**Kick-off: heavy firefighting drone**

Industrial and municipal fire brigades want to attack fires on roofs, façades and storage tanks before a ladder is in place. We will build a battery-electric multirotor for them that carries liquid agent and drops powder canisters. Plan for 60 aircraft a year.

**Payload**
- Either two canisters with 35 kg of liquid, or 60 kg of liquid alone.
- The canisters are a given: 25 kg each, 180 mm in diameter, up to 940 mm long, with four fins reaching 168 mm from the axis. Each is carried by a cross bar 8 mm thick and 48 mm long, 113 mm above its axis.
- Each canister drops separately on command. None may fall if power is lost.
- Liquid leaves forward in two jets at 8 bar and should reach 12 m.

**Flight**
- Take-off mass 200 kg with canisters and 35 kg of liquid.
- 14 minutes of hover at take-off mass.
- Peak lift at least 1.5 times the take-off weight.
- A controlled descent after losing any one motor or any one battery supply.
- Live visible and thermal pictures, plus a forward view for the pilot.

**Size and handling**
- At most 4.5 m across the rotor tips in flight.
- Parked in the station on 2.0 m by 2.0 m and under 1.0 m high, made ready by hand without tools.
- Supply below 60 V DC, so that crews need no high-voltage training.
- One person changes the batteries without tools. No battery over 8 kg.
- One switch within reach of the ground crew disables every drive.

**Environment**
- Spray, soot and dust: IP54.
- Hard landings at 3 g, also with the liquid still aboard.

Processes, materials and suppliers are open.

---

**What sizes the aircraft**

Two canisters (50 kg), 35 kg of liquid and about 50 kg of batteries leave 65 kg for everything else in a 200 kg take-off. A piece-by-piece estimate of the airframe below comes to 224 kg, so I size the drives and structure for 224 kg. Peak lift of 405 kg is 993 N at each of four lift points; I use 1,000 N.

**1. Eight rotors on four arms**

Four single rotors cannot keep attitude after a motor fails. Eight rotors side by side within 4.5 m could each be 1.24 m across and sweep 9.7 m², so they would draw less power. They would also need eight arms and eight folds, with some arms over the batteries. I stack two counter-turning rotors at each end of an X. They are 1,472 mm across on a 2,600 mm motor diagonal and sweep 6.8 m². Neighbouring tips clear each other by 366 mm.

**2. Direct-drive motors**

- Hover is estimated at 19 N m and 1,800 rpm. The motors are rated at 22.5 N m and give 35 N m at peak.
- Shaft power is 8 × 19 N m × 188 rad/s = 29 kW, or about 32 kW from the batteries.
- One motor serves above and below. Its lower 6203 bearing is held both ways by a land and a circlip; the other floats on a wave spring.
- The carbon blades fold on 10 mm shoulder bolts. At 2,400 rpm each pulls about 0.21 kg × 0.35 m × (251 rad/s)² = 4.6 kN, which is 30 MPa in double shear.

**3. Arms that fold down, so that lift shuts the joint**

With the hinge on top, the latch would carry the lift throughout the flight, at its peak 1,000 N × 628 mm / 91 mm = 6.9 kN. I put the hinge 47 mm under the arm's axis. Lift then presses the sleeves' end faces together, and the latch carries only the arm's weight and landing shocks. The latch claw has a 3° wedge face that takes up wear, and a ball-lock pin secures it.

The fold stops at 55°, where the lower motor is about 11 mm off the floor. At 90° the pods would be in the floor.

The tubes are 60 × 2.5 mm 7075. The worst section is the root socket's mouth: 1,000 N × 900 mm / 6,230 mm³ = 144 MPa, against a yield near 500 MPa.

**4. A centre frame that is also the power bay**

Two 6061 plates clamp the four root sockets. Lift compresses the top plate, so it is 4 mm and the bottom one 3 mm. An arm puts 1,000 N × 960 mm / 73 mm = 13 kN into each plate. Screw friction should not carry that, so four 8 mm dowels a face do. Beside their chamfers they bear on only 2.2 mm of each plate, at 3.3 kN / 17.6 mm² = 190 MPa. Two a face would reach 370 MPa, close to where 6061 yields in bearing. As the four may not share the load evenly, this joint must be load tested. Channel beams bedded in sealant close the bay round the contactors and fuses.

**5. Two battery racks, neither of which can stop a whole arm**

Eight 14S packs of 22 Ah hold 9.1 kWh and reach 58.8 V when full. Each rack of four drives one motor on every arm, two of each turning direction. With one rack lost, the rest lifts about half of 405 kg. That keeps heading and attitude but is less than the aircraft weighs, so the canisters must be dropped before it can brake its descent.

Each rack has its own contactor, and the minus bar is common. A latching button under the tail opens both contactors and cuts the 12 V to gimbal and release servos. With rotors turning, the pilot or the ground crew stop them by radio.

**6. Liquid in the middle, canisters outside**

The tank hangs by its shoulder in a ring on the aircraft's axis, so emptying it does not shift the balance sideways. A sponge pad squeezed from 45 to 32 mm holds it down. Two 3 mm nozzles at 8 bar give √(2 × 800,000 / 1,000) = 40 m/s. With a discharge coefficient of about 0.8 they pass 27 L/min together, within the pump's 32 L/min.

Canisters hang 545 mm off centre. One left alone makes 245 N × 0.545 m = 134 N m, which 73 N more lift on one side and 73 N less on the other balances.

**7. A release that needs power only to open**

A latch held shut by a solenoid would drop its load in a power failure. Here the canister's bar lies on a hook without a lip, and the hook's tail rests on a notched shaft, the sear. The tail presses through the sear's axis, so the servo sees only friction. A quarter turn lets the tail through, and the load itself opens the hook. Slotted ears leave the bar no way out but down.

**8. A rigid landing frame**

Legs are 25 × 4 mm 6061 tube, welded and then aged. I size them for 4 g, or 2.2 kN a leg. Over the 100 and 104 mm by which a leg leans below the cross tube, that gives about 220 MPa, close to the yield of aged welded tube. Skids of 7075 are screwed on, so they can be replaced.

**9. Cables and hoses**

Four 25 mm² leads, a signal cable and a lamp lead run inside each arm, with two loose turns to feed the fold. A sealed plug behind the fold lets an arm come off. Controller fins stand out of the pods' flanks into the rotor wash. The 12 and 16 mm hoses stay on the landing frame.

**Making, at 60 a year**

- Plates, gussets, hooks and copper bars: laser cut. Racks, cradle and release channels: laser cut and bent, with room for the bend radii.
- Sockets, beams and motor carriers: sawn from extruded profile, then drilled; sockets and carriers get milled tube seats.
- Dowel holes: drilled and reamed through each plate into the sockets screwed to it, so that the four of a face line up. The plate's holes are then reamed 0.05 mm wider, so that it lifts off.
- Sleeves, latches and rotor hubs: milled 7075. Motor bases and shafts: turned.
- Pod covers: one moulded shape for both flanks of every pod, 480 a year on one tool.
- Shell: formed ASA. Tank: rotationally moulded HDPE. Spine, nose and camera hood: printed PA12.
- Bought: motor kits, blades, controllers, packs, switchgear, avionics, gimbal, pump, valves, servos, canisters and the crew's radio stop.

**Assembly and service**

1. Weld, age and coat the landing frame; fit skids, cradle, pump, camera and tank.
2. Wire the centre frame while it is open, close it with the deck, and bolt it to the legs.
3. Fit releases, racks and spray guns, then shell, spine and nose.
4. Build each arm aside; plug it in, pin it and latch it.
5. Fit the bells with bare hubs and clamps, check spin directions, then refit the hubs with their blades.
6. Load packs and canisters.

Windows in the deck let a straight driver reach fuses and lugs once the shell is off.

**Check against the brief**

- Payload: carried, with 60 kg of liquid when the canisters are off.
- Take-off mass: **missed**. The budget is 165 kg plus 35 kg of liquid; the estimate is 224 kg. Carbon laminate would save mass but needs lay-up tools and metal inserts at every joint. By the same estimate arms, plates, racks and landing frame hold only about 30 kg of aluminium, so laminate cannot save the missing 24 kg. Question to the buyer: is 224 kg acceptable, or shall only 35 − 24 = 11 kg of liquid go up with the canisters?
- Hover: 14 minutes at 32 kW uses 7.5 of 9.1 kWh. To be tested.
- Peak lift: 405 / 224 = 1.8 by estimate. To be tested.
- Battery supply lost: **missed** at full mass, as about 200 kg of lift cannot brake 224 kg. With both canisters dropped 174 kg remain; that is to be tested, as a rack gives its peak current only for seconds. With 60 kg of liquid and no canisters the aircraft weighs 199 kg, which leaves next to nothing for braking, so that case is missed too. Each rack must become two supplies, each with its own contactor on the stop button and driving two counter-turning motors on opposite arms; losing one then leaves 405 × 6/8 = 304 kg of lift. Whether the power bay has room for two more contactors is to be checked.
- Motor lost: with the other seven running, its partner and the opposite arm would give about 500 N each, and the other two arms 600 N each of their 1,000 N. That would hold the lone motor at its 35 N m peak, well above its rating. So the flight controller idles the opposite arm's motor that turns the other way from the lost one. This leaves six at 19 × 8/6 = 25 N m, still a little above their rating, for a controlled descent at full mass. To be tested.
- Jets: 8 bar at the nozzles is met by estimate. At 32 L/min the hoses and valves, 8 mm in bore, lose about 6.5 times their velocity pressure of 0.14 bar, and the 6 mm lances 1.3 times their 0.44 bar, which makes 1.5 bar. A pump rated for 8 bar would therefore fall short; this one gives 10 bar and leaves 8.5. If the nozzles' coefficient is 0.9, they then pass 27 × 0.9/0.8 × √(8.5/8) = 31 L/min, which the pump's 32 L/min still covers. The jets cross the rotor wash. Flow through the suction hose, pressure at the nozzles and the 12 m reach are to be tested.
- Release: separate, and held without power. The fins pass the rear skid fittings by about 9 mm, so canisters are dropped only from a level hover, and a drop in a tilt is **missed**. They must hang further out; how far follows from tilt and roll at release. Whether they then still clear the lower blades of the folded arms is to be checked.
- Pictures: met, by a zoom and thermal gimbal and a nose camera.
- Span: met, 4.07 m.
- Parking: met, about 1.82 m square and 0.85 m high, without tools. The fold has no damper, so one person holds the pod. Each fold must get one, as a pod let slip can crush a foot, so safe folding by hand is **missed**. The damper's force, stroke and mounts are to be worked out. For the road the arms come off.
- Voltage: met by the packs, at 58.8 V when full. The margin is thin and braking rotors feed current back, so the peaks are to be tested.
- Batteries: met, 6.2 kg each on snap latches.
- Ground switch: met with the rotors at rest, by the button under the tail. That is out of safe reach while rotors turn, so each aircraft comes with a hand-held radio stop for the crew. It works through the aircraft's radio, as the pilot's does, and the flight controller ignores it from take-off to landing. To be tested.
- IP54: **missed** by the motors, as the cooling slots in their bells let spray and soot reach the windings. The motor kits must be ordered with sealed windings. The rest is to be tested.
- 3 g landing: about 165 MPa in the legs. The full tank's ring reaches a similar stress against a yield near 190 MPa and would not stand 4 g. To be drop tested.

**Open points**

The model that follows lacks these changes:

- Holding up its release: split supplies, canister spacing, fold dampers, sealed motor windings, and the buyer's answer on mass.

design.py (build123d, millimetres) builds the pieces and their assembly, and ends with product, the parts list, where each made piece names the folder of its shop programs. Its other words: bodies: what moves as one, the first standing still; joins: how the copies of a body hold; joints: a tree, each at 0 in the pose drawn; stops: copies that meet at the end of a range; followers: pushed along until they touch; springs: their two ends; cables: drawn only; order: each copy with the way it comes from, and how far; show: about six seconds of the product at work; carries: the load of its use; yearly: how many are made in a year; spec: the ratings, loads, sizes and flows of such a product; drives: what moves each axis; tools: tool points with their payload; balances: it walks, flies, swims or balances. Part 1 of 5:

FILE: design.py
"""Coaxial eight-rotor firefighting drone. Nose toward -Y, its left side toward +X."""
import functools
import math
from bisect import bisect
from itertools import accumulate

from build123d import *


SIDES = (1, -1)
BASE, TOP = (Align.CENTER, Align.CENTER, Align.MIN), (Align.CENTER, Align.CENTER, Align.MAX)
CLEAR = {3: 3.4, 4: 4.5, 5: 5.5, 6: 6.6, 8: 9}  # ISO 273 clearance holes
PITCH = {3: 0.5, 4: 0.7, 5: 0.8, 6: 1, 8: 1.25, 12: 1.75}
LEAD_IN, PRESS = 0.5, 0.02  # a dowel's seat is reamed so much under its size

# Arms: X runs outward from the aircraft's centre, Z is 0 on the tube's axis
ARM_Z, MOTOR_R = 680, 1300
ARM_NAMES, ARM_ANGLES = ("rear left", "rear right", "front right", "front left"), (45, 135, 225, 315)
TUBE_D, TUBE_WALL = 60, 2.5
BOND_BORE, BOND_LEAD_IN, EXTRUDED_BORE = 60.3, 1, 57  # each tube's seat is milled, and the rest of the extruded bore is its shoulder
ROOT_TUBE_R, ARM_TUBE_END = 305, 1340
HINGE_R, HINGE_Z, HINGE_PIN_D, FOLD = 672, -47, 10, 55  # the fold ends with the lower motor just off the floor
SLEEVE_D, INNER_SLEEVE_L, OUTER_SLEEVE_L, SLEEVE_SHOULDER = 68, 79, 93, 10
LUG_R, LUG_FLAT, LUG_RUN, LUG_W, TONGUE_W, HEEL_XS, KEEL_Z, BUSH_D, BUSH_L = 11.5, 10.7, 40, 32, 16, (-6, -14), -35, 12, 15
LATCH_X, LATCH_Z, KEEPER_X, KEEPER_Z = -76, 43, 14, 44  # from the hinge's seam
LATCH_W, LATCH_LUG_W, LATCH_PIN_D, RIDGE_Z, LATCH_LIFT, LATCH_HEEL = 14, 24, 6, 36, 9, -22
SPRING_X, SPRING_D, SPRING_WIRE, SPRING_L, SPRING_FREE, SPRING_POCKET_D = -14, 7, 1, 17, 22, 8  # 25 N on the shut latch
LATCH_BORE, LATCH_PIN_SEAT, JOURNAL_PIN_D = LATCH_PIN_D + 0.03, LATCH_PIN_D - PRESS, HINGE_PIN_D - 0.04
CLAW_WEDGE, CLAW_SPARE = 3, 1  # the claw's face draws the keeper tight at this angle, and can sink so much further as it wears
LOCK_X, LOCK_D, LOCK_HOLE_D, LOCK_EYE_D, LOCK_PULL = -6, 5, 5.1, 7, 32  # a ball-lock pin through the shut latch
PLUG_FACE_X, ARM_SOCKET_L, ARM_PLUG_L, ARM_SPIGOT_D, ARM_SPIGOT_L = -44, 36, 24, 44, 12  # each arm unplugs behind its fold
LATCH_SLOT, TONGUE_SLOT, PIN_GRIP = LATCH_W + 0.4, TONGUE_W + 0.4, LUG_W + 0.2
OVERHANG_Z, SPRING_SEAT = RIDGE_Z - 2.5, RIDGE_Z - 1 + SPRING_L - LATCH_Z
SLEEVE_SCREW_X, PEG_HOLE_D = 62, 5.2  # a screw under each sleeve pegs the bonded tube
SEAL_D, SEAL_BORE, SEAL_L = 66, TUBE_D - 2, 36  # as cut; it is stretched on

# Centre frame, Z from the arms' plane
SOCKET, SOCKET_R, SOCKET_L, SOCKET_SCREW_XS, SOCKET_SCREW_Y = 70, 280, 120, (12, 57, 102), 28
DOWEL_X, INNER_DOWEL_X, DOWEL_Y, DOWEL_D, DOWEL_L, DOWEL_PLAY = 80, 35, 27, 8, 16, 0.03  # four a face carry the 13 kN of shear that an arm's peak lift puts into each plate
DECK_T, PLATE_T, PLATE_REACH, DECK_FRONT = 4, 3, 250, 286  # lift compresses the top plate, so it is the thicker
BEAM_AT, BEAM_YS, BEAM_WEB, BEAM_FLANGE, BEAM_SCREWS, SEALANT = 240, (-7, 5), 2, 8, (-150, -50, 50, 150), 0.2  # beams, sockets and plates are bedded in sealant and close the power bay
DECK, BELLY, DOWEL_SUNK = SOCKET / 2 + DECK_T, -SOCKET / 2 - PLATE_T, DOWEL_L - PLATE_T + LEAD_IN
BAR_W, MINUS_BAR_W, BAR_T, POST_H, POST_THREAD, MINUS_POST_XS = 20, 25, 4, 20, 8.5, (14, 38)
FEED_X, FEED_Y, FEED_D, FEED_DROP, FEED_THREAD, CONTACTOR_SCREW_X = 140, 96, 24, 10, 14, 18  # plus enters in front, minus behind
FUSE_X, FUSE_H, FUSE_OUT_X, FUSE_OUT_Y, FUSE_SCREW_Y = 77, 30, 15, 48, 25
ARM_LUG, FEED_LUG = (14, 2.5, 11, 30), (22, 4.5, 17, 42)  # 25 and 70 mm2: palm's width and thickness, barrel, reach
STOP_Y, STOP_TAB_W = 315, 50  # just inside the shell's rear rim
CONVERTER_X, CONVERTER_Y, CONVERTER_SCREW_Y, RADIO_Y, RADIO_SCREW_X = 118, -182, 48, 185, 58
RADIO_PLUGS = {"supply": -41, "nose video": -13, "flight controller": 0, "gimbal video": 13, "whip": 41}
CONTROLLER_Y, CONTROLLER_PLUG_X, DAMPER_H, DAMPERS = 10, 22, 8, [(a * 26, b * 38) for a in SIDES for b in SIDES]
HUB_Y, HUB_W, HUB_L, HUB_T, STANDOFF_H = -150, 80, 130, 1.6, 10
HUB_HOLES = [(a * (HUB_W / 2 - 5), b * (HUB_L / 2 - 5)) for a in SIDES for b in SIDES]
HUB_PLUGS = {**{name: (HUB_W / 2, y) for name, y in (("supply", -47), ("rack", -34), ("servo", -23), ("front arm", -8), ("rear arm", 11), ("coil", 26), ("stop", 36), ("controller supply", 46))},  # on both sides
             "nose camera": (-12, -HUB_L / 2), "gimbal": (12, -HUB_L / 2), "radio": (-22, HUB_L / 2), "flight controller": (0, HUB_L / 2), "pump": (22, HUB_L / 2)}
WINDOW_XS, WINDOW_YS, WINDOW_R, DRIVER_HOLE_D = (50, 86, 154), (-200, -118, 128), 14, 12  # a straight driver reaches every fuse and lug through the top plate
SIDE_WAY, PUMP_WAY, WAY_D, LEAD_D, LEAD_PITCH = (205, 0), (-45, 210), 20, 4, 7  # sealed cable ways in the belly
BULKHEAD_X, BULKHEAD_YS, BULKHEAD_T, DECK_GASKET_W, DECK_GASKET_T, DECK_GASKET_GAP = 164, (-276, 226), 3, 8, 6, 4  # a wall in the shell stands on foam round the avionics
FRONT_NOTCHES, REAR_NOTCHES = {"gimbal video": 4, "gimbal": 14, "whip": 24}, {"pump": 58, "stop": 68, "GNSS": 100}  # leads lie in these, on the foam

# Shell, Z from the arms' plane. Wing rows: x, front y, rear y, top, fullness
SHELL_WALL, SHELL_RIM, SHELL_FOOT, SHELL_TIP = 2.2, -40, -52, 570
FRONT_WING = [(0, -314, -4, 77, 5), (100, -317, -8, 77, 5), (200, -327, -92, 72, 4.5), (270, -345, -180, 64, 4), (330, -393, -256, 53, 3.5), (400, -460, -339, 43, 3.2), (450, -510, -391, 40, 3.2)]
REAR_WING = [(0, 4, 345, 74, 4.5), (100, 8, 350, 74, 4.5), (200, 98, 368, 67, 4.2), (270, 182, 392, 60, 4), (330, 256, 416, 52, 3.5), (400, 339, 464, 43, 3.2), (450, 391, 510, 40, 3.2)]
GABLE_X, GABLE_Y, GABLE_EAVE, GABLE_TOP = 284, 235, 42, 70
PLINTH_Z, PLINTH_R, PLINTH = 84, 11, [(-318, 75), (-200, 83), (-60, 84), (60, 78), (180, 61), (284, 32)]  # y, half width
TIP_NOTCH_W, TIP_NOTCH_L = 24, 24  # the shell lifts off past the latches' tails
TIP_THINNING = 0.08  # the share of its wall that the drawn sheet loses over the lobes' tips
HATCH_Y, HATCH_W, HATCH_L, COAMING_W, COAMING_H = -75, 96, 300, 9, 4
GASKET_W, GASKET_T, GASKET_GROOVE, DRAIN_YS = 4, 3, 2, (-300, 225)
SPINE_SCREWS = [(s * x, y) for x, y in ((42, -262), (26, 120)) for s in SIDES]
GPS_X, GPS_Y, GPS_Z = 212, 314, 68

# Spine and nose. Spine rows: y, half width, top, fullness
SPINE = [(-324, 68, 120, 4.5), (-240, 73, 142, 4), (-140, 74, 159, 3.6), (-20, 72, 164, 3.2), (100, 63, 150, 3), (200, 45, 126, 2.7), (274, 24, 104, 2.4)]
SPINE_SEAM = [(-330, 94), (-270, 117), (-170, 134), (-60, 139), (60, 132), (170, 114), (235, 98), (280, 88)]  # y, z
SPINE_WALL, SPINE_FLOOR, LID_SCREWS = 2.5, 3, [(-300, 112), (205, 110)]  # y and z of the lid's seats
LID_PANEL = [(-290, 22), (-262, 38), (-212, 38), (-190, 29), (-150, 31), (-134, 16)]  # y, half width
NOSE_BACK, NOSE_L, NOSE_SCREW_X, NOSE_SCREW_Z = -324, 39, 46, 96
NOSE = [(50, -36), (70, -8), (69, 92), (54, 119)]  # half outline at its back: x, z
NOSE_CAMERA_Z, NOSE_CAMERA_W, NOSE_CAMERA_H, NOSE_LEAD_X, NOSE_LEDGE = 24, 58, 62, 20, (42, 96, 9)  # the ledges at its top corners: x, z, depth

# Pods, from the aircraft's centre. Rows: x, half height, half width, fullness
POD = [(1008, 36, 36, 2), (1037, 37, 38, 2.1), (1085, 48, 53, 3), (1135, 57, 67, 4.5), (1200, 59, 69, 5), (1290, 60, 70, 5), (1372, 60, 70, 5)]
POD_WALL, POD_DRAFT, POD_NOSE, COLLAR_R, COLLAR_L, COLLAR_D = 2.5, 1, 70, 1006, 4.5, 78
POD_SCREWS, POD_SCREW_SEAT, POD_PILOT_L = [(1017, 40), (1138, 44), (1222, 47), (1356, 28)], 4, 10  # x, z
CARRIER_R, CARRIER_L, CARRIER_Z, CARRIER_DECK_W, CARRIER_DECK_T, CARRIER_PAD_T, CARRIER_SIDE = 1254, 90, 56, 76, 5, 10, 48
ESC_R, ESC_L, ESC_H, ESC_BODY, ESC_FINS, ESC_SCREWS, ESC_SEAT = 1155, 167, 74, 23, 9, (1270, 1310), 14
ESC_GROOVES = [*range(-72, -45, 10), *range(-26, 30, 10), 58, 68]
WIRE_HOLE_R, WIRE_HOLE_D, SIGNAL_HOLE_R, SIGNAL_HOLE_D = 1210, 25, 1160, 20
LAMP_R, LAMP_D = 1372, 22

# Motors, Z from the carrier's deck
MOTOR_D, MOTOR_H, MOTOR_SPIGOT_D, MOTOR_SPIGOT_H, MOTOR_FLANGE_H, MOTOR_SCREW = 140, 79, 120, 5, 10, 24
BEARING_ID, BEARING_OD, BEARING_W, BEARING_ZS, BEARING_LAND_D = 17, 40, 12, (10, 50), 35  # 6203
BALL_PITCH_D, BEARING_BALL_D, INNER_RING_D = 29, 6.8, 24.4
CLIP_GROOVE_D, CLIP_GROOVE_W, CLIP_T, BEARING_FLOAT = 42.5, 1.85, 1.75, 1.5  # a DIN 472 40 clip locates the lower bearing; the upper one floats on a wave spring
MOTOR_PILOT_D, MOTOR_PILOT_H, MOTOR_RIM_H, MOTOR_VENTS = 46, 2, 7, 12
STATOR_D, STATOR_BORE, STATOR_Z, STATOR_H, LEAD_HOLE_R, LEAD_HOLE_D = 122, 50, 24, 34, 49, 18
LEAD_BUSH_BORE, LEAD_BUSH_L = 16.8, 9  # keeps the motor's leads off the metal
KEY_D, KEY_L, KEY_SUNK, KEY_Z = 3, 6, 4, STATOR_Z + 4  # a pin clocks the stator
RING_Z, RING_TOP, RING_BORE, CAP_T, CAP_SPIGOT, CAP_VENTS, CAP_VENT_W, CAP_VENT_Z = 13, 68, 133, 5, 5, 18, 12, 72.5
SHAFT_FLANGE_D, SHAFT_FLANGE_T, PILOT_D, PILOT_BORE, HUB_SCREW, SHAFT_ENDS = 48, 10, 20, 14, (15, 10.5), (1, 109.5)  # the pilot guides the bell before its magnets reach the stator
JOURNAL_D, SEAT_D, FLOAT_SEAT_D = BEARING_ID + 0.01, BEARING_OD - 0.015, BEARING_OD + 0.02
SPACER_D, SPACER_BORE, SPACER_L = 22, BEARING_ID + 0.2, BEARING_ZS[1] - BEARING_ZS[0] - BEARING_W

# Rotors, Z from the motor's top. Blade rows: radius, leading y, trailing y, leading z, trailing z, thickness, camber, edge
ROTOR_HEADINGS = [(-36, -35), (32, 32), (-36, -35), (32, 33)]  # upper, lower
BLADE_BOLT_X, BLADE_ROOT_W, BLADE_ROOT_T, BLADE_FOLD, BLADES_STOWED = 55, 32, 12, 94, (90, 45)  # stowed: upper, lower
PIVOT_D, PIVOT_L, PIVOT_THREAD_L, BLADE_BUSH_D = 10, 22, 8, 16  # the plain shoulder of a blade's bolt lies in clamp, bush and hub
THRUST_D, THRUST_T, BLADE_PLAY, WAVE_D, WAVE_T = 30, 1, 0.2, 20, 0.5  # the hub fixes the play and a wave washer the friction, so nothing is set by hand
HUB_FOOT, HUB_FOOT_D, HUB_EAR_T, HUB_BLOCK_L, HUB_BLOCK_W, HUB_POCKET_X, HUB_POCKET_D = 3, 48, 11, 76, 34, 27, 14
CLAMP_T, CLAMP_RIB_L, CLAMP_RIB_W, CLAMP_RIB_H = 5, 90, 9, 3
BLADE = [(72, -15.8, 15.8, 0, 0, 11.8, 0, 8), (102, -15.5, 16, 0, 0, 11.5, 0, 5), (135, -17.5, 20, 0.4, -2, 11, 0.5, 2.5), (170, -19, 29, 3, -10, 10.5, 2, 1.2), (215, -22, 45, 6, -21, 10, 3.5, 0.7),
         (265, -24, 56, 6, -26, 9.5, 4, 0.6), (330, -26, 51, 5, -19, 8.4, 3.8, 0.6), (420, -27, 42, 4, -13, 7.2, 3.2, 0.6), (520, -26, 34, 3, -9, 6, 2.7, 0.6), (620, -21, 27, 2, -5, 4.6, 2, 0.6),
         (695, -12, 22, 2, -3, 3.2, 1, 0.6), (736, 2, 18, 1, -1, 1.6, 0.4, 0.6)]
FOIL = [(0, 0), (0.04, 0.5), (0.13, 0.84), (0.32, 1), (0.65, 0.75), (1, 0)]  # share of the chord, of the thickness

# Landing frame, Z from the floor
SKID_X, SKID_Z, SKID_D, SKID_WALL, SKID_L, PAD_Y, PAD_L = 405, 18, 20, 3, 1180, 523, 80
LEG_Y, LEG_SPLAY, LEG_RAKE, SQUARE, SQUARE_WALL, LEG_WALL = 416, 14, 14.5, 25, 3, 4
TEE, TEE_L, FOOT_T, GUSSET_T = 30, 40, 5, 3
CROSS_Z, RAIL_Z, RAIL_XS, RACK_BOLT_Y = 420, 440, (335, 545), 268
MOUNT_BOLT_X, CRADLE_BOLT_X, GUN_BOLT_XS = 25, 44, (380, 402)
CRUSH_D, CRUSH_WALL, CRUSH_HOLE, CRUSH_L = 10, 1.5, 10.2, SQUARE - SQUARE_WALL  # a sleeve round every bolt through a tube
GUSSET = [(100, 0), (92, 22), (152, 64), (200, 54), (220, 84), (232, 120)]  # x, and height up the slope

# Batteries and racks
PACK_X, PACK_L, PACK_W, PACK_H, PACK_R, PACK_PITCH, PACK_LID, HANDLE_X = 410, 236, 108, 276, 14, 126, 14, 82
PACK_CHAMFER, GRIP_W, GAUGE_Y = 2, 34, 25
PACK_YS = [(k - 1.5) * PACK_PITCH for k in range(4)]
RACK_Z = RAIL_Z + SQUARE / 2
RACK_WALL, RACK_BEND_R, RACK_W, RACK_L, RACK_H, RACK_LOW, RACK_RIM, RACK_SKIRT, RACK_FOOT = 2.5, 3, 243, 488, 226, 177, 30, 16, 38
RACK_WINDOW, RACK_WINDOW_Y, RACK_WINDOW_Z, RACK_RIM_X, RACK_RIM_HOLES = (44, 164), 30, 108, -40, (-190, 0, 190)
RACK_BRACE = [[(-22, 200, 5), (108, 50, 8), (108, 200, 8)], [(-100, 26, 8), (92, 26, 5), (-22, 157, 8), (-100, 157, 8)]]  # the windows beside it
TIE_D, TIE_WALL, TIE_Z, CATCH_Z = 16, 1.5, 160, 205
PLUG_L, PLUG_W, PLUG_H, PLUG_BOSS, PLUG_SCREW, RACK_BAR_ZS = 36, 44, 60, 8, (18, 14), (24, 52)  # plus below, minus above

# Tank, Z from its shoulder
TANK_Z, TANK_R, TANK_LOW_R, TANK_WALL, TANK_TOP, TANK_BOTTOM, TANK_DISH = 372, 250, 232, 4, 238, -232, 130
TANK_SEAM_Z, TANK_SEAM_W, TANK_SEAM_H = 25, 5, 0.8
FILLER_AT, FILLER_LEAN, FILLER_D, OUTLET_D = (236, 175), 65, 50, 21  # y, z
CRADLE_T, CRADLE_R, CRADLE_TAB_W, CRADLE_BEND_R, CRADLE_BOLT_D = 8, 262, 112, 14, 7
TANK_PAD_W, TANK_PAD_L, TANK_PAD_H, TANK_FLAT = 80, 120, 45, 225  # the pad is squeezed to 32, and the flat stops the tank turning in its cradle

# Spray guns, Y from the valve's mouth
GUN_X, GUN_Y, GUN_Z, GLAND_L, LANCE_L, LANCE_D, NOZZLE_L, LANCE_THREAD_L, WATERWAY, ORIFICE = 355, -395, 405, 12, 78, 16, 36, 16, 6, 3
RING_CORD, RELIEF_L, LANCE_NECK, LANCE_MOUTH, GLAND_NECK, VALVE_MOUTH = 1.8, 3, 9.4, 12.2, 17.6, 20.4  # an O-ring lies in each thread's relief, squeezed to 1.4

# Canisters and releases
CAN_X, CAN_Z, CAN_R, CAN_FRONT, CAN_BACK, CAN_NOSE, FIN_R = RAIL_XS[1], 272, 90, -260, 390, 165, 168
CHANNEL_W, CHANNEL_H, CHANNEL_T, CHANNEL_BEND_R, CHANNEL_L, CHANNEL_SLOTS = 42, 38, 3, 4, 660, (-245, -160, -100, 185, 255)
CHANNEL_Z = RAIL_Z - SQUARE / 2
EYE_Y, EYE_DROP, EYE_D, EYE_L, DROP, SWAY_YS, SWAY_L = 20, 20, 8, 48, 140, (-202, 130), 24
EAR_W, EAR_DROP, EAR_SLOT, EAR_LIFT = 28, 7.5, 8.6, 1  # the channel's slotted ears leave the eye bar no way out but down
CUSHION_W, CUSHION_T, CUSHION_GAP, CUSHION_LEAN = 16, 6, 4, 15  # foam under the sway pads
HOOK_Z, HOOK_T, HOOK_BUSH_D, HOOK_OPEN, HOOK_OVER, HOOK_LEVER, HOOK_TAIL, TOE_SLOPE = 405, 8, 14, 30, 1.5, 18, 44, 8
SAFETY_AT = (15, -2)  # from the hook's pin: the loader's safety pin, pulled before flight
SEAR_NOTCH_W, SEAR_NOTCH_AT, SEAR_HEAD_D, SEAR_HEAD_L, SEAR_OPEN, DOG_W, DOG_L, SERVO_SCREW_YS = 9, 2, 13, 2, 90, 4, 10, (-52, 26)
HOOK_Y, SEAR_Y, HOOK_GRIP = EYE_Y + HOOK_LEVER, EYE_Y + HOOK_LEVER - HOOK_TAIL, CHANNEL_W + 0.2
GUIDE_T, GUIDE_W, GUIDE_DROP, GUIDE_RUNS, GUIDE_EYE = 2, 26, 38, (14, 24, 40), 10

# Camera, from the gimbal's pan axis
CAMERA_Y, BALL_Z, BALL_R, HOOD_Z, HOOD_H, HOOD_W, VISOR_R, HOOD_NECK_D = -402, 282, 38, 364, 46, 124, 106, 14
BRACKET_W, BRACKET_T, BRACKET_NOSE, ISOLATOR_X, ISOLATOR_H, ISOLATOR_SCREW_Y, GIMBAL_SCREW, BRIDGE_SCREW_X = 138, 3, 54, 46, 24, 30, 16, 14
BRACKET_Z = CROSS_Z + SQUARE / 2
BRIDGE_Z = BRACKET_Z + BRACKET_T + ISOLATOR_H
WHIP_Z = 374


def tan(degrees):
    return math.tan(math.radians(degrees))


def polar(radius, degrees):
    return radius * math.cos(math.radians(degrees)), radius * math.sin(math.radians(degrees))


def leg_at(z):
    """The rear left leg's centre line at a height."""
    return Vector(SKID_X - (z - SKID_Z) * tan(LEG_SPLAY), LEG_Y - (z - SKID_Z) * tan(LEG_RAKE), z)


LEG_ENDS = leg_at(SKID_Z + TEE / 2), leg_at(ARM_Z + BELLY - FOOT_T)
LEG_HALF = SQUARE / 2 * math.hypot(1, tan(LEG_SPLAY))  # across X
CROSS_Y, OUTRIGGER_Y = leg_at(CROSS_Z).Y, leg_at(RAIL_Z).Y
SOCKET_SCREWS = [(x, s * SOCKET_SCREW_Y) for x in SOCKET_SCREW_XS for s in SIDES]
MOTOR_SCREWS = [(a * MOTOR_SCREW, b * MOTOR_SCREW) for a in SIDES for b in SIDES]
HUB_SCREWS = [(a * HUB_SCREW[0], b * HUB_SCREW[1]) for a in SIDES for b in SIDES]
SOCKET_DOWELS = [(x, s * DOWEL_Y) for x in (DOWEL_X, INNER_DOWEL_X) for s in SIDES]
GIMBAL_SCREWS = [(a * GIMBAL_SCREW, b * GIMBAL_SCREW) for a in SIDES for b in SIDES]
FEEDS = [(s * FEED_X, e * FEED_Y) for e in SIDES for s in SIDES]  # minus, then plus
MINUS_POSTS = [(s * x, FEED_Y) for s in SIDES for x in MINUS_POST_XS]
FUSE_OUTS = [(a * FUSE_OUT_X, e * FUSE_OUT_Y) for a in SIDES for e in SIDES]
BELLY_WAYS = [SIDE_WAY, (-SIDE_WAY[0], SIDE_WAY[1]), PUMP_WAY]
SWITCHGEAR_SCREWS = [(s * FEED_X + e * CONTACTOR_SCREW_X, -FEED_Y / 2) for s in SIDES for e in SIDES] + [(s * FUSE_X, e * FUSE_SCREW_Y) for s in SIDES for e in SIDES]
AVIONICS_SCREWS = [(s * CONVERTER_X, CONVERTER_Y + e * CONVERTER_SCREW_Y) for s in SIDES for e in SIDES] + [(s * RADIO_SCREW_X, RADIO_Y) for s in SIDES]
ISOLATOR_SCREWS = [(a * ISOLATOR_X, b * ISOLATOR_SCREW_Y) for a in SIDES for b in SIDES]
CHANNEL_BOLT_YS = (-OUTRIGGER_Y, -RACK_BOLT_Y, RACK_BOLT_Y, OUTRIGGER_Y)
BLADE_GAP = BLADE_ROOT_T + 2 * THRUST_T + BLADE_PLAY
BLADE_Z, HUB_H = HUB_FOOT + HUB_EAR_T + THRUST_T + BLADE_ROOT_T / 2, HUB_FOOT + HUB_EAR_T + BLADE_GAP
PIVOT_SEAT, CLAMP_RECESS = PIVOT_L - CLAMP_T - BLADE_GAP, SHAFT_ENDS[1] + 0.3 - MOTOR_H - HUB_H
BEAM_HALF = BEAM_AT - (SOCKET / 2 + SEALANT) * math.sqrt(2)


# ---------------------------------------------------------------- lofted bodies
def outline_at(x, y0, y1, z0, z1, n, mid, slope, side):
    """The outline across X at x: y0 to y1 wide at height mid, z0 to z1 high. n: 2 an ellipse, 3 full, 6 nearly square; (above, below) if they differ. Both halves lean in from mid by slope, the draft."""
    y, half, edges = (y0 + y1) / 2, (y1 - y0) / 2, []
    for high, power in zip((z1 - mid, z0 - mid), n if isinstance(n, tuple) else (n, n)):
        if abs(high) < 1e-6:
            edges.append(Edge.make_line((x, y1, mid), (x, y0, mid)))
            continue
        lean = min(slope * abs(high), 0.6 * half)
        turns = [k * math.pi / 400 for k in range(401)]
        rise = [abs(math.sin(t)) ** (2 / power) if 0 < k < 400 else 0 for k, t in enumerate(turns)]
        fine = [Vector(x, y + (half - lean * r) * math.copysign(abs(math.cos(t)) ** (2 / power), math.cos(t)), mid + high * r) for t, r in zip(turns, rise)]
        run = [0, *accumulate((b - a).length for a, b in zip(fine, fine[1:]))]
        spots = [(bisect(run, s := run[-1] * k / 12) - 1, s) for k in range(1, 12)]
        points = [fine[0], *(fine[i] + (fine[i + 1] - fine[i]) * ((s - run[i]) / (run[i + 1] - run[i])) for i, s in spots), fine[-1]]
        ways = [Vector(0, -lean, way * high).normalized() * (run[-1] / 12) for way in (1, -1)]
        edges.append(Edge.make_spline(points, ways, parameters=list(range(13)), scale=False))
    return Wire([edges[side < 0], Edge.make_line((x, y0, mid), (x, y1, mid))] if side else edges)


def rounded(s, depth, how):
    """Rows that close the end s over depth: a "dome", a barrel about "y" or "z" (which narrows at its tip, for draft), or "flat" with an edge of that radius."""
    x, y0, y1, z0, z1, n, mid = s
    y, out = (y0 + y1) / 2, []
    for f in (0.12, 0.2, 0.3, 0.4, 0.5, 0.6, 0.7, 0.8, 0.87, 0.93, 0.97, 0.99, 1):
        fy, fz = {"dome": (f, f), "y": (1, f), "z": (f, 1 - (1 - f) ** 4 * 1.3), "flat": (1, 1)}[how]
        edge = abs(depth) * (1 - f) * (how == "flat")
        out.append((x + depth * (1 - math.sqrt(1 - f * f)), y + (y0 - y) * fy + edge, y + (y1 - y) * fy - edge, mid + (z0 - mid) * fz + edge, mid + (z1 - mid) * fz - edge, n, mid))
    return out


def even(rows):
    """Rows at even steps, on curves that pass through the given ones and never overshoot them: a loft through uneven sections bulges."""
    flat = [(*r[:5], *(r[5] if isinstance(r[5], tuple) else (r[5], r[5])), r[6]) for r in rows]
    steps = [math.hypot(b[0] - a[0], max(abs(v - u) for u, v in zip(a[1:5], b[1:5]))) for a, b in zip(flat, flat[1:])]
    rates = [[(v - u) / h for u, v in zip(a, b)] for a, b, h in zip(flat, flat[1:], steps)]
    slopes = [rates[0], *([2 * p * q / (p + q) if p * q > 0 else 0 for p, q in zip(a, b)] for a, b in zip(rates, rates[1:])), rates[-1]]
    out, count = [], min(max(round(sum(steps) / 15), 16), 25)
    for i in range(count):
        s, k = i * sum(steps) / (count - 1), 0
        while k < len(steps) - 1 and s > steps[k]:
            s, k = s - steps[k], k + 1
        t, h = s / steps[k], steps[k]
        r = [(1 + 2 * t) * (1 - t) ** 2 * a + t * (1 - t) ** 2 * h * p + t * t * (3 - 2 * t) * b + t * t * (t - 1) * h * q for a, b, p, q in zip(flat[k], flat[k + 1], slopes[k], slopes[k + 1])]
        out.append((*r[:5], (r[5], r[6]), r[7]))
    return out


def laid(rows, wall, start, end, past):
    rows = [(*r[:5], r[5] if len(r) > 5 else 2.5, r[6] if len(r) > 6 else (r[3] + r[4]) / 2) for r in rows]
    if wall:
        slope = lambda k, i: (rows[min(k + 1, len(rows) - 1)][i] - rows[max(k - 1, 0)][i]) / (rows[min(k + 1, len(rows) - 1)][0] - rows[max(k - 1, 0)][0])
        rows = [(r[0], *(r[i] + wall * math.hypot(1, slope(k, i)) * (1 if i % 2 else -1) for i in range(1, 5)), *r[5:]) for k, r in enumerate(rows)]
    for way, how in ((1, start), (-1, end)):
        first, rest = (rows[0], rows[1:]) if way > 0 else (rows[-1], rows[-2::-1])
        first = (first[0] + way * (wall if how else -past * bool(wall)), *first[1:])
        rows = ((rounded(first, way * max(how[0] - wall, 1), how[1]) if how else [first]) + rest)[::way]
    return even(rows)


def body(rows, wall=0.0, start=None, end=None, side=0, past=1.0, draft=1.5, at=Plane.XY):
    """A smooth solid along X through rows (x, y0, y1, z0, z1, n, mid); n and mid may be left off; mid = z0 (a flat bottom) is for solid bodies with square or dome ends only.
    start, end: (depth, "dome", "y", "z" or "flat") closes that end inside the first or last x, round or with an edge radius, and the next row lies further in than depth; None cuts it square and leaves it open.
    With wall: the room inside, which runs past an open end. side: 1 or -1 gives only what lies above or below mid; a room then reaches 1 past it, so that a half shell is the one less the other. at: where X, Y and Z lie."""
    rows = [(*r[:6], r[6] - side * bool(wall)) for r in laid(rows, wall, start, end, past)]
    near = [(rows[max(k - 1, 0)], rows[min(k + 1, len(rows) - 1)]) for k in range(len(rows))]
    steep = [min(math.hypot(1, max(abs(b[1] - a[1]), abs(b[2] - a[2])) / (b[0] - a[0])), 4) for a, b in near]
    return Solid.make_loft([at * outline_at(*r, math.tan(math.radians(draft)) * s, side) for r, s in zip(rows, steep)])


# ---------------------------------------------------------------- sketches that several pieces use
def half_section(*points):
    """Radius and height, to be revolved about Z."""
    with BuildSketch(Plane.XZ) as section:
        Polygon(*points, align=None)
    return section.sketch


def turned(*points):
    """A round feature, to be placed on another axis."""
    with BuildPart() as feature:
        revolve(half_section(*points), Axis.Z)
    return feature.part


def pilot_recess(d, depth):
    """A flat-bottomed seat with a lead-in, along -Z."""
    return turned((0, 0), (d / 2 + LEAD_IN, 0), (d / 2, -LEAD_IN), (d / 2, -depth), (0, -depth))


def rounded_outline(points, plane=Plane.XY):
    """A polygon through (x, y) or (x, y, corner radius)."""
    with BuildSketch(plane) as outline:
        Polygon(*[p[:2] for p in points], align=None)
        for x, y, radius in (p for p in points if len(p) == 3):
            fillet(vertices().sort_by_distance((x, y, 0))[0], radius)
    return outline.sketch


def both_sides(points):
    """The points and their mirror images across X = 0, in order round the outline."""
    return [*points, *[(-p[0], *p[1:]) for p in points[::-1]]]


def ring(outside, inside, plane=Plane.XY):
    with BuildSketch(plane) as section:
        Circle(outside / 2)
        Circle(inside / 2, mode=Mode.SUBTRACT)
    return section.sketch


def facing(origin, way):
    """A plane for holes that are drilled against this way."""
    return Plane(origin, z_dir=way)


def square_tube(start, end, start_slope=(0, 0), end_slope=(0, 0), wall=SQUARE_WALL):
    """Frame tube along X; a slope is how far a cut moves along X for each mm of Y and of Z."""
    with BuildPart() as tube:
        with BuildSketch(Plane.YZ.offset(start - SQUARE)):
            RectangleRounded(SQUARE, SQUARE, SQUARE_WALL)
            Rectangle(SQUARE - 2 * wall, SQUARE - 2 * wall, mode=Mode.SUBTRACT)
        extrude(amount=end - start + 2 * SQUARE)
        split(bisect_by=facing((start, 0, 0), (1, -start_slope[0], -start_slope[1])))
        split(bisect_by=facing((end, 0, 0), (-1, *end_slope)))
    return tube.part


# ---------------------------------------------------------------- standard parts
@functools.cache
def make_cap_screw(d, length):
    head, key = {3: (5.5, 2.5), 4: (7, 3), 5: (8.5, 4), 6: (10, 5)}[d]  # ISO 4762
    with BuildPart() as screw:
        Cylinder(head / 2, d, align=BASE)
        Cylinder(d / 2, length, align=TOP)
        with BuildSketch(Plane.XY.offset(d)):
            RegularPolygon(key / 2, 6, major_radius=False)
        extrude(amount=-d / 2, mode=Mode.SUBTRACT)
    return screw.part


@functools.cache
def make_button_screw(d, length):
    head, key = {3: (5.7, 2), 4: (7.6, 2.5), 5: (9.5, 3), 6: (10.5, 4), 8: (14, 5)}[d]  # ISO 7380
    high = 0.55 * d
    with BuildPart() as screw:
        revolve(half_section((0, -length), (d / 2, -length), (d / 2, 0), (head / 2, 0), (head / 2, 0.15 * high), (0.42 * head, 0.55 * high), (0.7 * key, high), (0, high)), Axis.Z)
        with BuildSketch(Plane.XY.offset(high)):
            RegularPolygon(key / 2, 6, major_radius=False)
        extrude(amount=-0.6 * high, mode=Mode.SUBTRACT)
    return screw.part


def make_tapping_screw(d=2.9, length=13):
    with BuildPart() as screw:
        revolve(half_section((0, -length), (d / 2, d / 2 - length), (d / 2, 0), (2.8, 0), (2.8, 1.4), (1.7, 2.3), (0, 2.3)), Axis.Z)
        with Locations((0, 0, 2.3)):
            Box(3, 0.7, 1.2, align=TOP, mode=Mode.SUBTRACT)
            Box(0.7, 3, 1.2, align=TOP, mode=Mode.SUBTRACT)
    return screw.part


@functools.cache
def make_nut(d, flats, high, collar=0.0):
    with BuildPart() as nut:
        with BuildSketch():
            RegularPolygon(flats / 2, 6, major_radius=False)
        extrude(amount=high)
        if collar:
            Cylinder(0.47 * flats, high + collar, align=BASE)
        Hole(d / 2)
    return nut.part


def make_bush(outside, inside, length):
    """Also a spacer or the room of a coil spring."""
    with BuildPart() as bush:
        extrude(ring(outside, inside), length)
    return bush.part


def make_bearing_inner():
    with BuildPart() as inner:
        extrude(ring(INNER_RING_D, BEARING_ID), BEARING_W)
        with Locations((0, 0, BEARING_W / 2)):
            Torus(BALL_PITCH_D / 2, BEARING_BALL_D / 2 + 0.05, mode=Mode.SUBTRACT)
    return inner.part


def make_bearing_outer():
    with BuildPart() as outer:  # with its seals, and its balls as one ring
        extrude(ring(BEARING_OD, INNER_RING_D + 0.1), BEARING_W)
        with Locations((0, 0, BEARING_W / 2)):
            Torus(BALL_PITCH_D / 2, BEARING_BALL_D / 2)
        with Locations((0, 0, 0), (0, 0, BEARING_W)):
            Cylinder(16.3, 0.6, mode=Mode.SUBTRACT)
    return outer.part


def make_grommet():
    r = WAY_D / 2
    with BuildPart() as grommet:  # grips two leads
        revolve(half_section((0, -3), (r + 3, -3), (r + 3, 0), (r, 0), (r, PLATE_T), (r + 2, PLATE_T), (r, PLATE_T + 2), (0, PLATE_T + 2)), Axis.Z)
        with GridLocations(0, LEAD_PITCH, 1, 2):
            Hole(LEAD_D / 2)
    return grommet.part


def service_window(grow=0):
    """Over the left fuse block and contactor, with a slot beside the hub board for its leads."""
    (x0, x1, x2), (y0, y1, y2), r = WINDOW_XS, WINDOW_YS, WINDOW_R + grow
    return rounded_outline([(x0 - grow, y0 - grow, r), (x1 + grow, y0 - grow, r), (x1 + grow, y1 - grow, WINDOW_R - grow), (x2 + grow, y1 - grow, r), (x2 + grow, y2 + grow, r), (x0 - grow, y2 + grow, r)])


def make_edge_trim():
    with BuildPart() as trim:  # Z = 0 is the middle of the plate
        extrude(service_window(), DECK_T / 2, both=True)
        for s in SIDES:
            extrude(Pos(0, 0, s * DECK_T / 2) * service_window(1.5), 1.5, dir=(0, 0, s), taper=45)
        extrude(service_window(-1.5), DECK_T, both=True, mode=Mode.SUBTRACT)
    return trim.part


def make_lug(palm_w, palm_t, barrel, reach, screw):
    """Origin under its palm; the cable leaves along +X."""
    neck = palm_w / 2 + 3
    with BuildPart() as lug:
        with BuildSketch():
            Circle(palm_w / 2)
            Rectangle(neck + 4, palm_w, align=(Align.MIN, Align.CENTER))
            Circle(CLEAR[screw] / 2, mode=Mode.SUBTRACT)
        extrude(amount=palm_t)
        with Locations(facing((neck, 0, barrel / 2 + LEAD_IN), (1, 0, 0))):
            Cylinder(barrel / 2, reach - neck, align=BASE)
    return lug.part


def make_bore_clip():
    with BuildPart() as clip:  # DIN 472 40
        with BuildSketch():
            add(ring(CLIP_GROOVE_D, BEARING_LAND_D))
            Rectangle(CLIP_GROOVE_D, 8, align=(Align.MIN, Align.CENTER), mode=Mode.SUBTRACT)
        extrude(amount=CLIP_T)
    return clip.part


def make_lock_pin():
    r, tip = LOCK_D / 2, -LATCH_LUG_W - 4
    with BuildPart() as pin:  # its button frees two balls behind the far lug; they are left off
        revolve(half_section((0, tip), (r - LEAD_IN, tip), (r, tip + LEAD_IN), (r, 0), (4, 0), (3, 3), (4.5, 6), (1.5, 6), (1.5, 7.5), (0, 7.5)), Axis.Z)
    return pin.part


def make_blade_bolt():
    r, tip = PIVOT_D / 2 - 0.02, -PIVOT_L - PIVOT_THREAD_L
    with BuildPart() as bolt:
        revolve(half_section((0, tip), (4, tip), (4, -PIVOT_L), (r - 0.3, -PIVOT_L), (r, 0.3 - PIVOT_L), (r, 0), (8, 0), (8, 2.5), (7, 3.5), (0, 3.5)), Axis.Z)
        with BuildSketch(Plane.XY.offset(3.5)):
            RegularPolygon(2.5, 6, major_radius=False)
        extrude(amount=-4, mode=Mode.SUBTRACT)
    return bolt.part


def make_o_ring(bore):
    with BuildPart() as o_ring:
        Torus((bore + RING_CORD) / 2, RING_CORD / 2)
    return o_ring.part


def make_dowel(d, length):
    with BuildPart() as dowel:
        Cylinder(d / 2, length, align=BASE)
        chamfer(dowel.edges().filter_by(GeomType.CIRCLE), d / 10)
    return dowel.part


def make_e_clip():
    with BuildPart() as clip:  # DIN 6799 8
        with BuildSketch():
            Circle(8)
            Circle(4, mode=Mode.SUBTRACT)
            Polygon((-3.4, 0), (3.4, 0), (3.4, -3), (5.5, -9), (-5.5, -9), (-3.4, -3), align=None, mode=Mode.SUBTRACT)
        extrude(amount=1)
    return clip.part


# ---------------------------------------------------------------- centre frame
def frame_holes():
    """Holes that both centre plates have, for the root sockets and the beams."""
    with BuildSketch() as holes:
        with PolarLocations(SOCKET_R, 4, ARM_ANGLES[0]):
            with Locations(*SOCKET_SCREWS):
                Circle(CLEAR[6] / 2)
            with Locations(*SOCKET_DOWELS):
                Circle((DOWEL_D + DOWEL_PLAY) / 2)
        with PolarLocations(BEAM_AT, 4), Locations(*[(0, x) for x in BEAM_SCREWS]):
            Circle(CLEAR[5] / 2)
    return holes.sketch


def plate_outline(front=PLATE_REACH, tail=()):
    """A centre plate, with a lobe over each root socket."""
    tip, half = (SOCKET_R + SOCKET_L) / math.sqrt(2), SOCKET / 2 / math.sqrt(2)

    def quarter(end):
        return [(PLATE_REACH, PLATE_REACH - 2 * half, 12), (tip + half, tip - half, 4), (tip - half, tip + half, 4), (end - 2 * half, end, 12)]

    return rounded_outline(both_sides([*((x, -y, r) for x, y, r in quarter(front)[::-1]), *quarter(PLATE_REACH), *tail]))


def make_top_plate():
    with BuildPart() as plate:
        with BuildSketch():
            add(plate_outline(DECK_FRONT))
            add([frame_holes(), service_window(), service_window().mirror(Plane.YZ)], mode=Mode.SUBTRACT)
            with Locations(*MINUS_POSTS):
                Circle(DRIVER_HOLE_D / 2, mode=Mode.SUBTRACT)
        extrude(amount=DECK_T)
        with Locations(*SPINE_SCREWS):
            Hole(CLEAR[5] / 2)
        with Locations(*AVIONICS_SCREWS):
            Hole(4 / 2)
        with Locations((0, HUB_Y)), Locations(*HUB_HOLES):
            Hole(4.2 / 2)
    return plate.part


def make_bottom_plate():
    with BuildPart() as plate:  # also the belly cover
        with BuildSketch():
            add(plate_outline(tail=[(STOP_TAB_W / 2, PLATE_REACH, 12), (STOP_TAB_W / 2, STOP_Y + 18, 16)]))
            add(frame_holes(), mode=Mode.SUBTRACT)
            for d, places in ((FEED_D + 0.4, FEEDS), (WAY_D, BELLY_WAYS), (16.4, [(0, STOP_Y)]), (CLEAR[6], MINUS_POSTS), (CLEAR[5], SWITCHGEAR_SCREWS)):
                with Locations(*places):
                    Circle(d / 2, mode=Mode.SUBTRACT)
        extrude(amount=PLATE_T)
    return plate.part


def beam_section():
    """A channel with its web toward the bay, so that the screws lie outside the seal."""
    inside, outside = BEAM_YS
    flange = [(inside, SOCKET / 2), (outside, SOCKET / 2), (outside, SOCKET / 2 - BEAM_FLANGE, 1), (inside + BEAM_WEB, SOCKET / 2 - BEAM_FLANGE, 1)]
    return rounded_outline([*((y, -z, *r) for y, z, *r in flange), *flange[::-1]], Plane.YZ)


def make_beam():
    with BuildPart() as beam:
        extrude(beam_section(), BEAM_AT, both=True)
        for s in SIDES:  # mitred to the sockets' sides
            split(bisect_by=facing((s * BEAM_HALF, 0, 0), (-s, 1, 0)))
        with Locations(*[(x, 0) for x in BEAM_SCREWS]):
            Hole(5 / 2)
    return beam.part


def tube_seat(mouth, shoulder):
    """The bonded seat of a tube along X, to be revolved about it."""
    r, lead = BOND_BORE / 2, math.copysign(BOND_LEAD_IN, shoulder - mouth)
    return rounded_outline([(mouth, 0), (mouth, r + BOND_LEAD_IN), (mouth + lead, r), (shoulder, r), (shoulder, 0)])


def socket_section():
    with BuildSketch(Plane.YZ) as section:
        RectangleRounded(SOCKET, SOCKET, 1)
        Circle(EXTRUDED_BORE / 2, mode=Mode.SUBTRACT)
    return section.sketch


def make_root_socket():
    with BuildPart() as socket:
        extrude(socket_section(), SOCKET_L)
        revolve(tube_seat(SOCKET_L, ROOT_TUBE_R - SOCKET_R), Axis.X, mode=Mode.SUBTRACT)
        with Locations(*[facing((x, y, s * SOCKET / 2), (0, 0, s)) for x, y in SOCKET_SCREWS for s in SIDES]):
            Hole(6 / 2, 15)
        with Locations(*[facing((x, y, s * SOCKET / 2), (0, 0, s)) for x, y in SOCKET_DOWELS for s in SIDES]):
            Hole((DOWEL_D - PRESS) / 2, DOWEL_SUNK)
        with Locations(facing((DOWEL_X, SOCKET / 2, 0), (0, 1, 0))):
            Hole(5 / 2, 8)  # a screw pegs the bonded tube
    return socket.part


def make_shell_post():
    high = PLINTH_Z - SHELL_WALL - DECK
    with BuildPart() as post:
        Cylinder(6, high, align=BASE)
        chamfer(post.edges().filter_by(GeomType.CIRCLE), LEAD_IN)
        with Locations((0, 0, high), facing((0, 0, 0), (0, 0, -1))):
            Hole(5 / 2, 14)
    return post.part


def make_minus_bar():
    with BuildPart() as bar:  # common to both racks
        with BuildSketch():
            RectangleRounded(2 * FEED_X + MINUS_BAR_W, MINUS_BAR_W, 3)
            with Locations(*[(x, 0) for x, _ in MINUS_POSTS]):
                Circle(CLEAR[6] / 2, mode=Mode.SUBTRACT)
            with GridLocations(2 * FEED_X, 0, 2, 1):
                Circle(CLEAR[8] / 2, mode=Mode.SUBTRACT)
        extrude(amount=BAR_T)
    return bar.part


def make_rack_bar():
    with BuildPart() as bar:
        with BuildSketch():
            RectangleRounded(BAR_W, 3 * PACK_PITCH + 24, 3)
            with Locations(*[(0, y) for y in PACK_YS]):
                Circle(CLEAR[6] / 2, mode=Mode.SUBTRACT)
        extrude(amount=BAR_T)
    return bar.part


def make_insulator():
    with BuildPart() as post:
        with BuildSketch():
            RegularPolygon(9.5, 6, major_radius=False)
        extrude(amount=POST_H)
        with Locations((0, 0, POST_H), facing((0, 0, 0), (0, 0, -1))):
            Hole(6 / 2, POST_THREAD)
    return post.part


def make_feed_through():
    r, top = FEED_D / 2, PLATE_T + POST_H
    with BuildPart() as terminal:  # its flange seals on the belly, at Z = 0
        revolve(half_section((0, -FEED_DROP), (10, -FEED_DROP), (10, 2 - FEED_DROP), (18, 2 - FEED_DROP), (18, 0), (r, 0), (r, FEED_THREAD), (10, FEED_THREAD), (10, top), (0, top)), Axis.Z)
        with Locations((0, 0, top), facing((0, 0, -FEED_DROP), (0, 0, -1))):
            Hole(8 / 2, FEED_THREAD)
    return terminal.part


def make_contactor():
    with BuildPart() as contactor:
        with BuildSketch(Plane.XY.offset(POST_H)):  # its blades lie on the feed-through and the fuse block
            RectangleRounded(BAR_W, FEED_Y + BAR_W, 3)
            with GridLocations(0, FEED_Y, 1, 2):
                Circle(CLEAR[8] / 2, mode=Mode.SUBTRACT)
        extrude(amount=BAR_T)
        Cylinder(27, 50, align=BASE)
        with Locations((0, 0, 50)), GridLocations(18, 0, 2, 1):
            Box(8, 12, 4, align=BASE)  # sockets for the coil and the fused tap
        with Locations(*[facing((s * CONTACTOR_SCREW_X, 0, 0), (0, 0, -1)) for s in SIDES]):
            Hole(5 / 2, 12)
    return contactor.part


def make_fuse_block():
    inlet = FEED_X - FUSE_X
    with BuildPart() as block:
        with BuildSketch():
            RectangleRounded(4 * FUSE_OUT_X, 2 * FUSE_OUT_Y + 22, 4)
        extrude(amount=FUSE_H)
        Box(inlet + 12, 24, POST_H, align=(Align.MIN, Align.CENTER, Align.MIN))
        with Locations((0, 0, FUSE_H)):
            Box(4 * FUSE_OUT_X, 2 * FUSE_OUT_Y - 22, 8, align=BASE)  # clip-on cover over the fuses
            Box(10, 10, 12, align=BASE)  # socket of the small fuse
            with Locations(*FUSE_OUTS):
                Hole(6 / 2, 12)
        with Locations((inlet, 0, POST_H)):
            Hole(8 / 2, FEED_THREAD)
        with Locations(*[facing((0, s * FUSE_SCREW_Y, 0), (0, 0, -1)) for s in SIDES]):
            Hole(5 / 2, 12)
    return block.part


def make_stop_button():
    with BuildPart() as button:
        revolve(half_section((0, -26), (12, -25), (16, -20), (16, -15), (7, -14), (7, -6), (12, -6), (12, 0), (8, 0), (8, 16), (6.5, 16), (6.5, 32), (0, 32)), Axis.Z)
    return button.part


def make_converter():
    with BuildPart() as converter:
        with BuildSketch():
            RectangleRounded(44, 2 * CONVERTER_SCREW_Y + 14, 4)
            with Locations(*[(0, s * CONVERTER_SCREW_Y) for s in SIDES]):
                Circle(CLEAR[4] / 2, mode=Mode.SUBTRACT)
        extrude(amount=3)
        Box(44, 78, 20, align=BASE)
        with Locations((0, 0, 20)), GridLocations(6, 0, 6, 1):
            Box(3, 78, 4, align=TOP, mode=Mode.SUBTRACT)
        with Locations((0, -41, 10), (0, 41, 10)):
            Box(12, 6, 8)  # sockets
    return converter.part


def make_radio():
    with BuildPart() as radio:
        with BuildSketch():
            RectangleRounded(2 * RADIO_SCREW_X + 14, 30, 4)
            with Locations(*[(s * RADIO_SCREW_X, 0) for s in SIDES]):
                Circle(CLEAR[4] / 2, mode=Mode.SUBTRACT)
        extrude(amount=3)
        Box(98, 66, 22, align=BASE)
        with Locations((0, 0, 22)):
            extrude(ring(40, 16, Plane.XY.offset(22)), -5, mode=Mode.SUBTRACT)  # fan
        with Locations(*[(x, -35, 12) for x in RADIO_PLUGS.values()]):
            Box(11, 6, 8)  # sockets
    return radio.part


def make_flight_controller():
    with BuildPart() as controller:
        with BuildSketch():
            RectangleRounded(68, 94, 6)
        extrude(amount=26)
        with Locations((0, 0, 26)), GridLocations(6, 0, 9, 1):
            Box(3, 70, 4, align=TOP, mode=Mode.SUBTRACT)
        with Locations((0, 0, 12)), GridLocations(CONTROLLER_PLUG_X, 98, 3, 2):
            Box(14, 6, 8)  # sockets
    return controller.part


def make_damper():
    with BuildPart() as damper:
        Cylinder(6, DAMPER_H, align=BASE)
    return damper.part


def make_hub_board():
    with BuildPart() as board:
        with BuildSketch():
            RectangleRounded(HUB_W, HUB_L, 3)
            with Locations(*HUB_HOLES):
                Circle(3.2 / 2, mode=Mode.SUBTRACT)
        extrude(amount=HUB_T)
    return board.part

# ---------------------------------------------------------------- shell, spine and nose
def wing(rows, wall):
    """Two arm lobes and the web between them, from their rows on the +X side."""
    rows = [*rows[:-2], *((x, y0, y1, top + TIP_THINNING * wall, n) for x, y0, y1, top, n in rows[-2:])]
    both = [(-x, *r) for x, *r in rows[:0:-1]] + rows
    return body([(x, y0, y1, SHELL_FOOT - 20, top, n + 0.02 * wall * (n - 3), SHELL_FOOT) for x, y0, y1, top, n in both], wall, side=1, draft=3)


def plinth_plan(z, inset):
    (y0, w0), *middle, (y1, w1) = PLINTH
    rows = [(y0 + inset, w0), *middle, (y1 - inset, w1 + inset / 4)]
    with BuildSketch(Plane.XY.offset(z)) as plan:
        with BuildLine():
            left, right = (Spline([(s * (w - inset), y) for y, w in rows]) for s in SIDES)
            Line(left @ 0, right @ 0)
            Line(left @ 1, right @ 1)
        make_face()
        fillet(vertices(), 2 * PLINTH_R - inset)
    return plan.sketch


@functools.cache
def shell_form(wall):
    """The shell as a solid, less a wall: the gable between the batteries, the spine's plinth, two wings and two antenna pads."""
    foot = SHELL_FOOT - bool(wall)
    with BuildPart() as form:
        extrude(rounded_outline(both_sides([(GABLE_X - wall, foot), (GABLE_X - 5 - wall, GABLE_EAVE - wall, 8 - wall), (40, GABLE_TOP - wall)]), Plane.XZ), GABLE_Y, both=True)
        loft([plinth_plan(foot, wall - 6), plinth_plan(PLINTH_Z - wall, wall)])
        fillet(form.faces().sort_by(Axis.Z)[-1].edges(), PLINTH_R - wall)
        add([wing(FRONT_WING, wall), wing(REAR_WING, wall)])
        with BuildPart():
            with Locations(*[(s * GPS_X, GPS_Y, foot) for s in SIDES]):
                Cone(30 - wall, 21 - wall, GPS_Z - wall - foot, align=BASE)
            fillet(edges().group_by(Axis.Z)[-1], 7 - wall)
    return form.part


def hatch(grow=0):
    """The way to the avionics, through the shell and the spine's floor."""
    with BuildSketch() as way, Locations((0, HATCH_Y)):
        RectangleRounded(HATCH_W + 2 * grow, HATCH_L + 2 * grow, 20 + grow)
    return way.sketch


def round_hatch(width):
    """A band along the middle of the coaming."""
    with BuildSketch() as band:
        add(hatch((COAMING_W + width) / 2))
        add(hatch((COAMING_W - width) / 2), mode=Mode.SUBTRACT)
    return band.sketch


def shell_cuts():
    """What the router takes away, seen from above."""
    with BuildSketch() as cuts:
        with PolarLocations(SHELL_TIP + 60, 4, ARM_ANGLES[0]):
            Rectangle(120, 200)
            RectangleRounded(120 + 2 * TIP_NOTCH_L, TIP_NOTCH_W, TIP_NOTCH_W / 2 - 1)
        with Locations(*[(s * (PACK_X + 1), 0) for s in SIDES]):
            RectangleRounded(PACK_L + 8, 3 * PACK_PITCH + PACK_W + 6, PACK_R + 3)
        add(hatch())
    return cuts.sketch


def make_shell():
    with BuildPart() as shell:
        add(shell_form(0))
        add(shell_form(SHELL_WALL), mode=Mode.SUBTRACT)
        extrude(shell_cuts(), 100, both=True, mode=Mode.SUBTRACT)
        split(bisect_by=Plane.XY.offset(SHELL_RIM))
        with Locations(*[(s * GPS_X, GPS_Y, GPS_Z) for s in SIDES]):
            Hole(CLEAR[8] / 2, 5)
        with Locations(*[(x, y, PLINTH_Z) for x, y in SPINE_SCREWS]):
            Hole(CLEAR[5] / 2, 5)
    return shell.part


def round_deck(width):
    """A band round the avionics and the service windows."""
    front, rear = BULKHEAD_YS
    with BuildSketch() as band, Locations((0, (front + rear) / 2)):
        RectangleRounded(2 * BULKHEAD_X + width, rear - front + width, 20 + width / 2)
        RectangleRounded(2 * BULKHEAD_X - width, rear - front - width, 20 - width / 2, mode=Mode.SUBTRACT)
    return band.sketch


def make_bulkhead():
    front, rear = BULKHEAD_YS
    notches = [*((x, front) for x in FRONT_NOTCHES.values()), (REAR_NOTCHES["pump"], rear), *((s * REAR_NOTCHES[name], rear) for name in ("stop", "GNSS") for s in SIDES)]
    with BuildPart() as wall:  # bonded into the shell
        extrude(Pos(0, 0, DECK + DECK_GASKET_GAP) * round_deck(BULKHEAD_T), PLINTH_Z)
        add(Pos(0, 0, -SEALANT) * shell_form(SHELL_WALL), mode=Mode.INTERSECT)
        for x, y in notches:
            with BuildSketch(Plane.XZ.offset(-y)), Locations((x, DECK + DECK_GASKET_T - LEAD_D / 2)):
                SlotCenterToCenter(2 * LEAD_D, LEAD_D + 0.3, rotation=90)
            extrude(amount=BULKHEAD_T, both=True, mode=Mode.SUBTRACT)
    return wall.part


def make_deck_gasket():
    with BuildPart() as gasket:
        extrude(round_deck(DECK_GASKET_W), DECK_GASKET_T)
    return gasket.part


@functools.cache
def spine_form(wall=0.0, proud=0.0):
    rows = [(y, -w, w, PLINTH_Z - 20, top + proud, n, PLINTH_Z) for y, w, top, n in SPINE]
    return body(rows, wall, end=(14, "dome"), side=1, draft=6, at=Plane((0, 0, 0), x_dir=(0, 1, 0), z_dir=(0, 0, 1)))


def below_seam(gap):
    with BuildSketch(Plane.YZ) as side:
        with BuildLine():
            seam = Spline([(y, z + gap) for y, z in SPINE_SEAM])
            Polyline(seam @ 0, (SPINE_SEAM[0][0], 0), (SPINE_SEAM[-1][0], 0), seam @ 1)
        make_face()
    return side.sketch


def spine_room():
    """The inside of the spine, between its floor and its front wall."""
    with BuildPart() as room:
        add(spine_form(SPINE_WALL))
        split(bisect_by=Plane.XY.offset(PLINTH_Z + SPINE_FLOOR))
        split(bisect_by=facing((0, NOSE_BACK + 12, 0), (0, 1, 0)))
    return room.part


def make_spine_base():
    with BuildPart() as base:
        add(spine_form())
        add(spine_room(), mode=Mode.SUBTRACT)
        extrude(below_seam(0), 100, both=True, mode=Mode.INTERSECT)
        # What rain passes the lid's seam stays outside the coaming and leaves by the drains
        extrude(Pos(0, 0, PLINTH_Z + 1) * hatch(COAMING_W), SPINE_FLOOR + COAMING_H - 1)
        extrude(Pos(0, 0, PLINTH_Z) * hatch(), SPINE_FLOOR + COAMING_H, mode=Mode.SUBTRACT)
        extrude(Pos(0, 0, PLINTH_Z) * round_hatch(GASKET_W + 1), GASKET_GROOVE, mode=Mode.SUBTRACT)
        with Locations(*[facing((0, y, PLINTH_Z + SPINE_FLOOR + 1.2), (1, 0, 0)) for y in DRAIN_YS]):
            Hole(1.5)
        with Locations(*[(x, y, PLINTH_Z + SPINE_FLOOR) for x, y in SPINE_SCREWS]):
            Hole(CLEAR[5] / 2, SPINE_FLOOR)
        for y, z in LID_SCREWS:
            with Locations((0, y, z)):
                Cylinder(5, z - PLINTH_Z - 1, align=TOP)
                Hole(2.2 / 2, 13)
        with Locations(*[facing((s * NOSE_SCREW_X, NOSE_BACK, NOSE_SCREW_Z - 6), (0, -1, 0)) for s in SIDES]):
            Hole(2.2 / 2, 13)
        with Locations(*[facing((s * NOSE_LEAD_X, NOSE_BACK, NOSE_SCREW_Z - 5), (0, -1, 0)) for s in SIDES]):
            Hole(3, 13)  # the nose camera's leads
    return base.part


def make_hatch_gasket():
    with BuildPart() as gasket:
        extrude(round_hatch(GASKET_W), GASKET_T)
    return gasket.part


def make_spine_lid():
    with BuildPart() as panel:
        extrude(rounded_outline(both_sides([(w, y, 8) for y, w in LID_PANEL])), 200)
        add(spine_form(0, 3), mode=Mode.INTERSECT)
    with BuildPart() as lid:
        add([spine_form(), panel.part])
        add(spine_room(), mode=Mode.SUBTRACT)
        extrude(below_seam(0.5), 100, both=True, mode=Mode.SUBTRACT)
        for y, z in LID_SCREWS:
            with Locations((0, y, z)):
                Cylinder(5.5, 13, align=BASE)
            with Locations((0, y, z + 33)):
                CounterBoreHole(3.2 / 2, 3.2, 30, 34)
    return lid.part


def nose_outline(y, inset, drop=0):
    return rounded_outline(both_sides([(x - inset, z + inset if z < 0 else z - inset - drop, 6) for x, z in NOSE]), Plane.XZ.offset(-y))
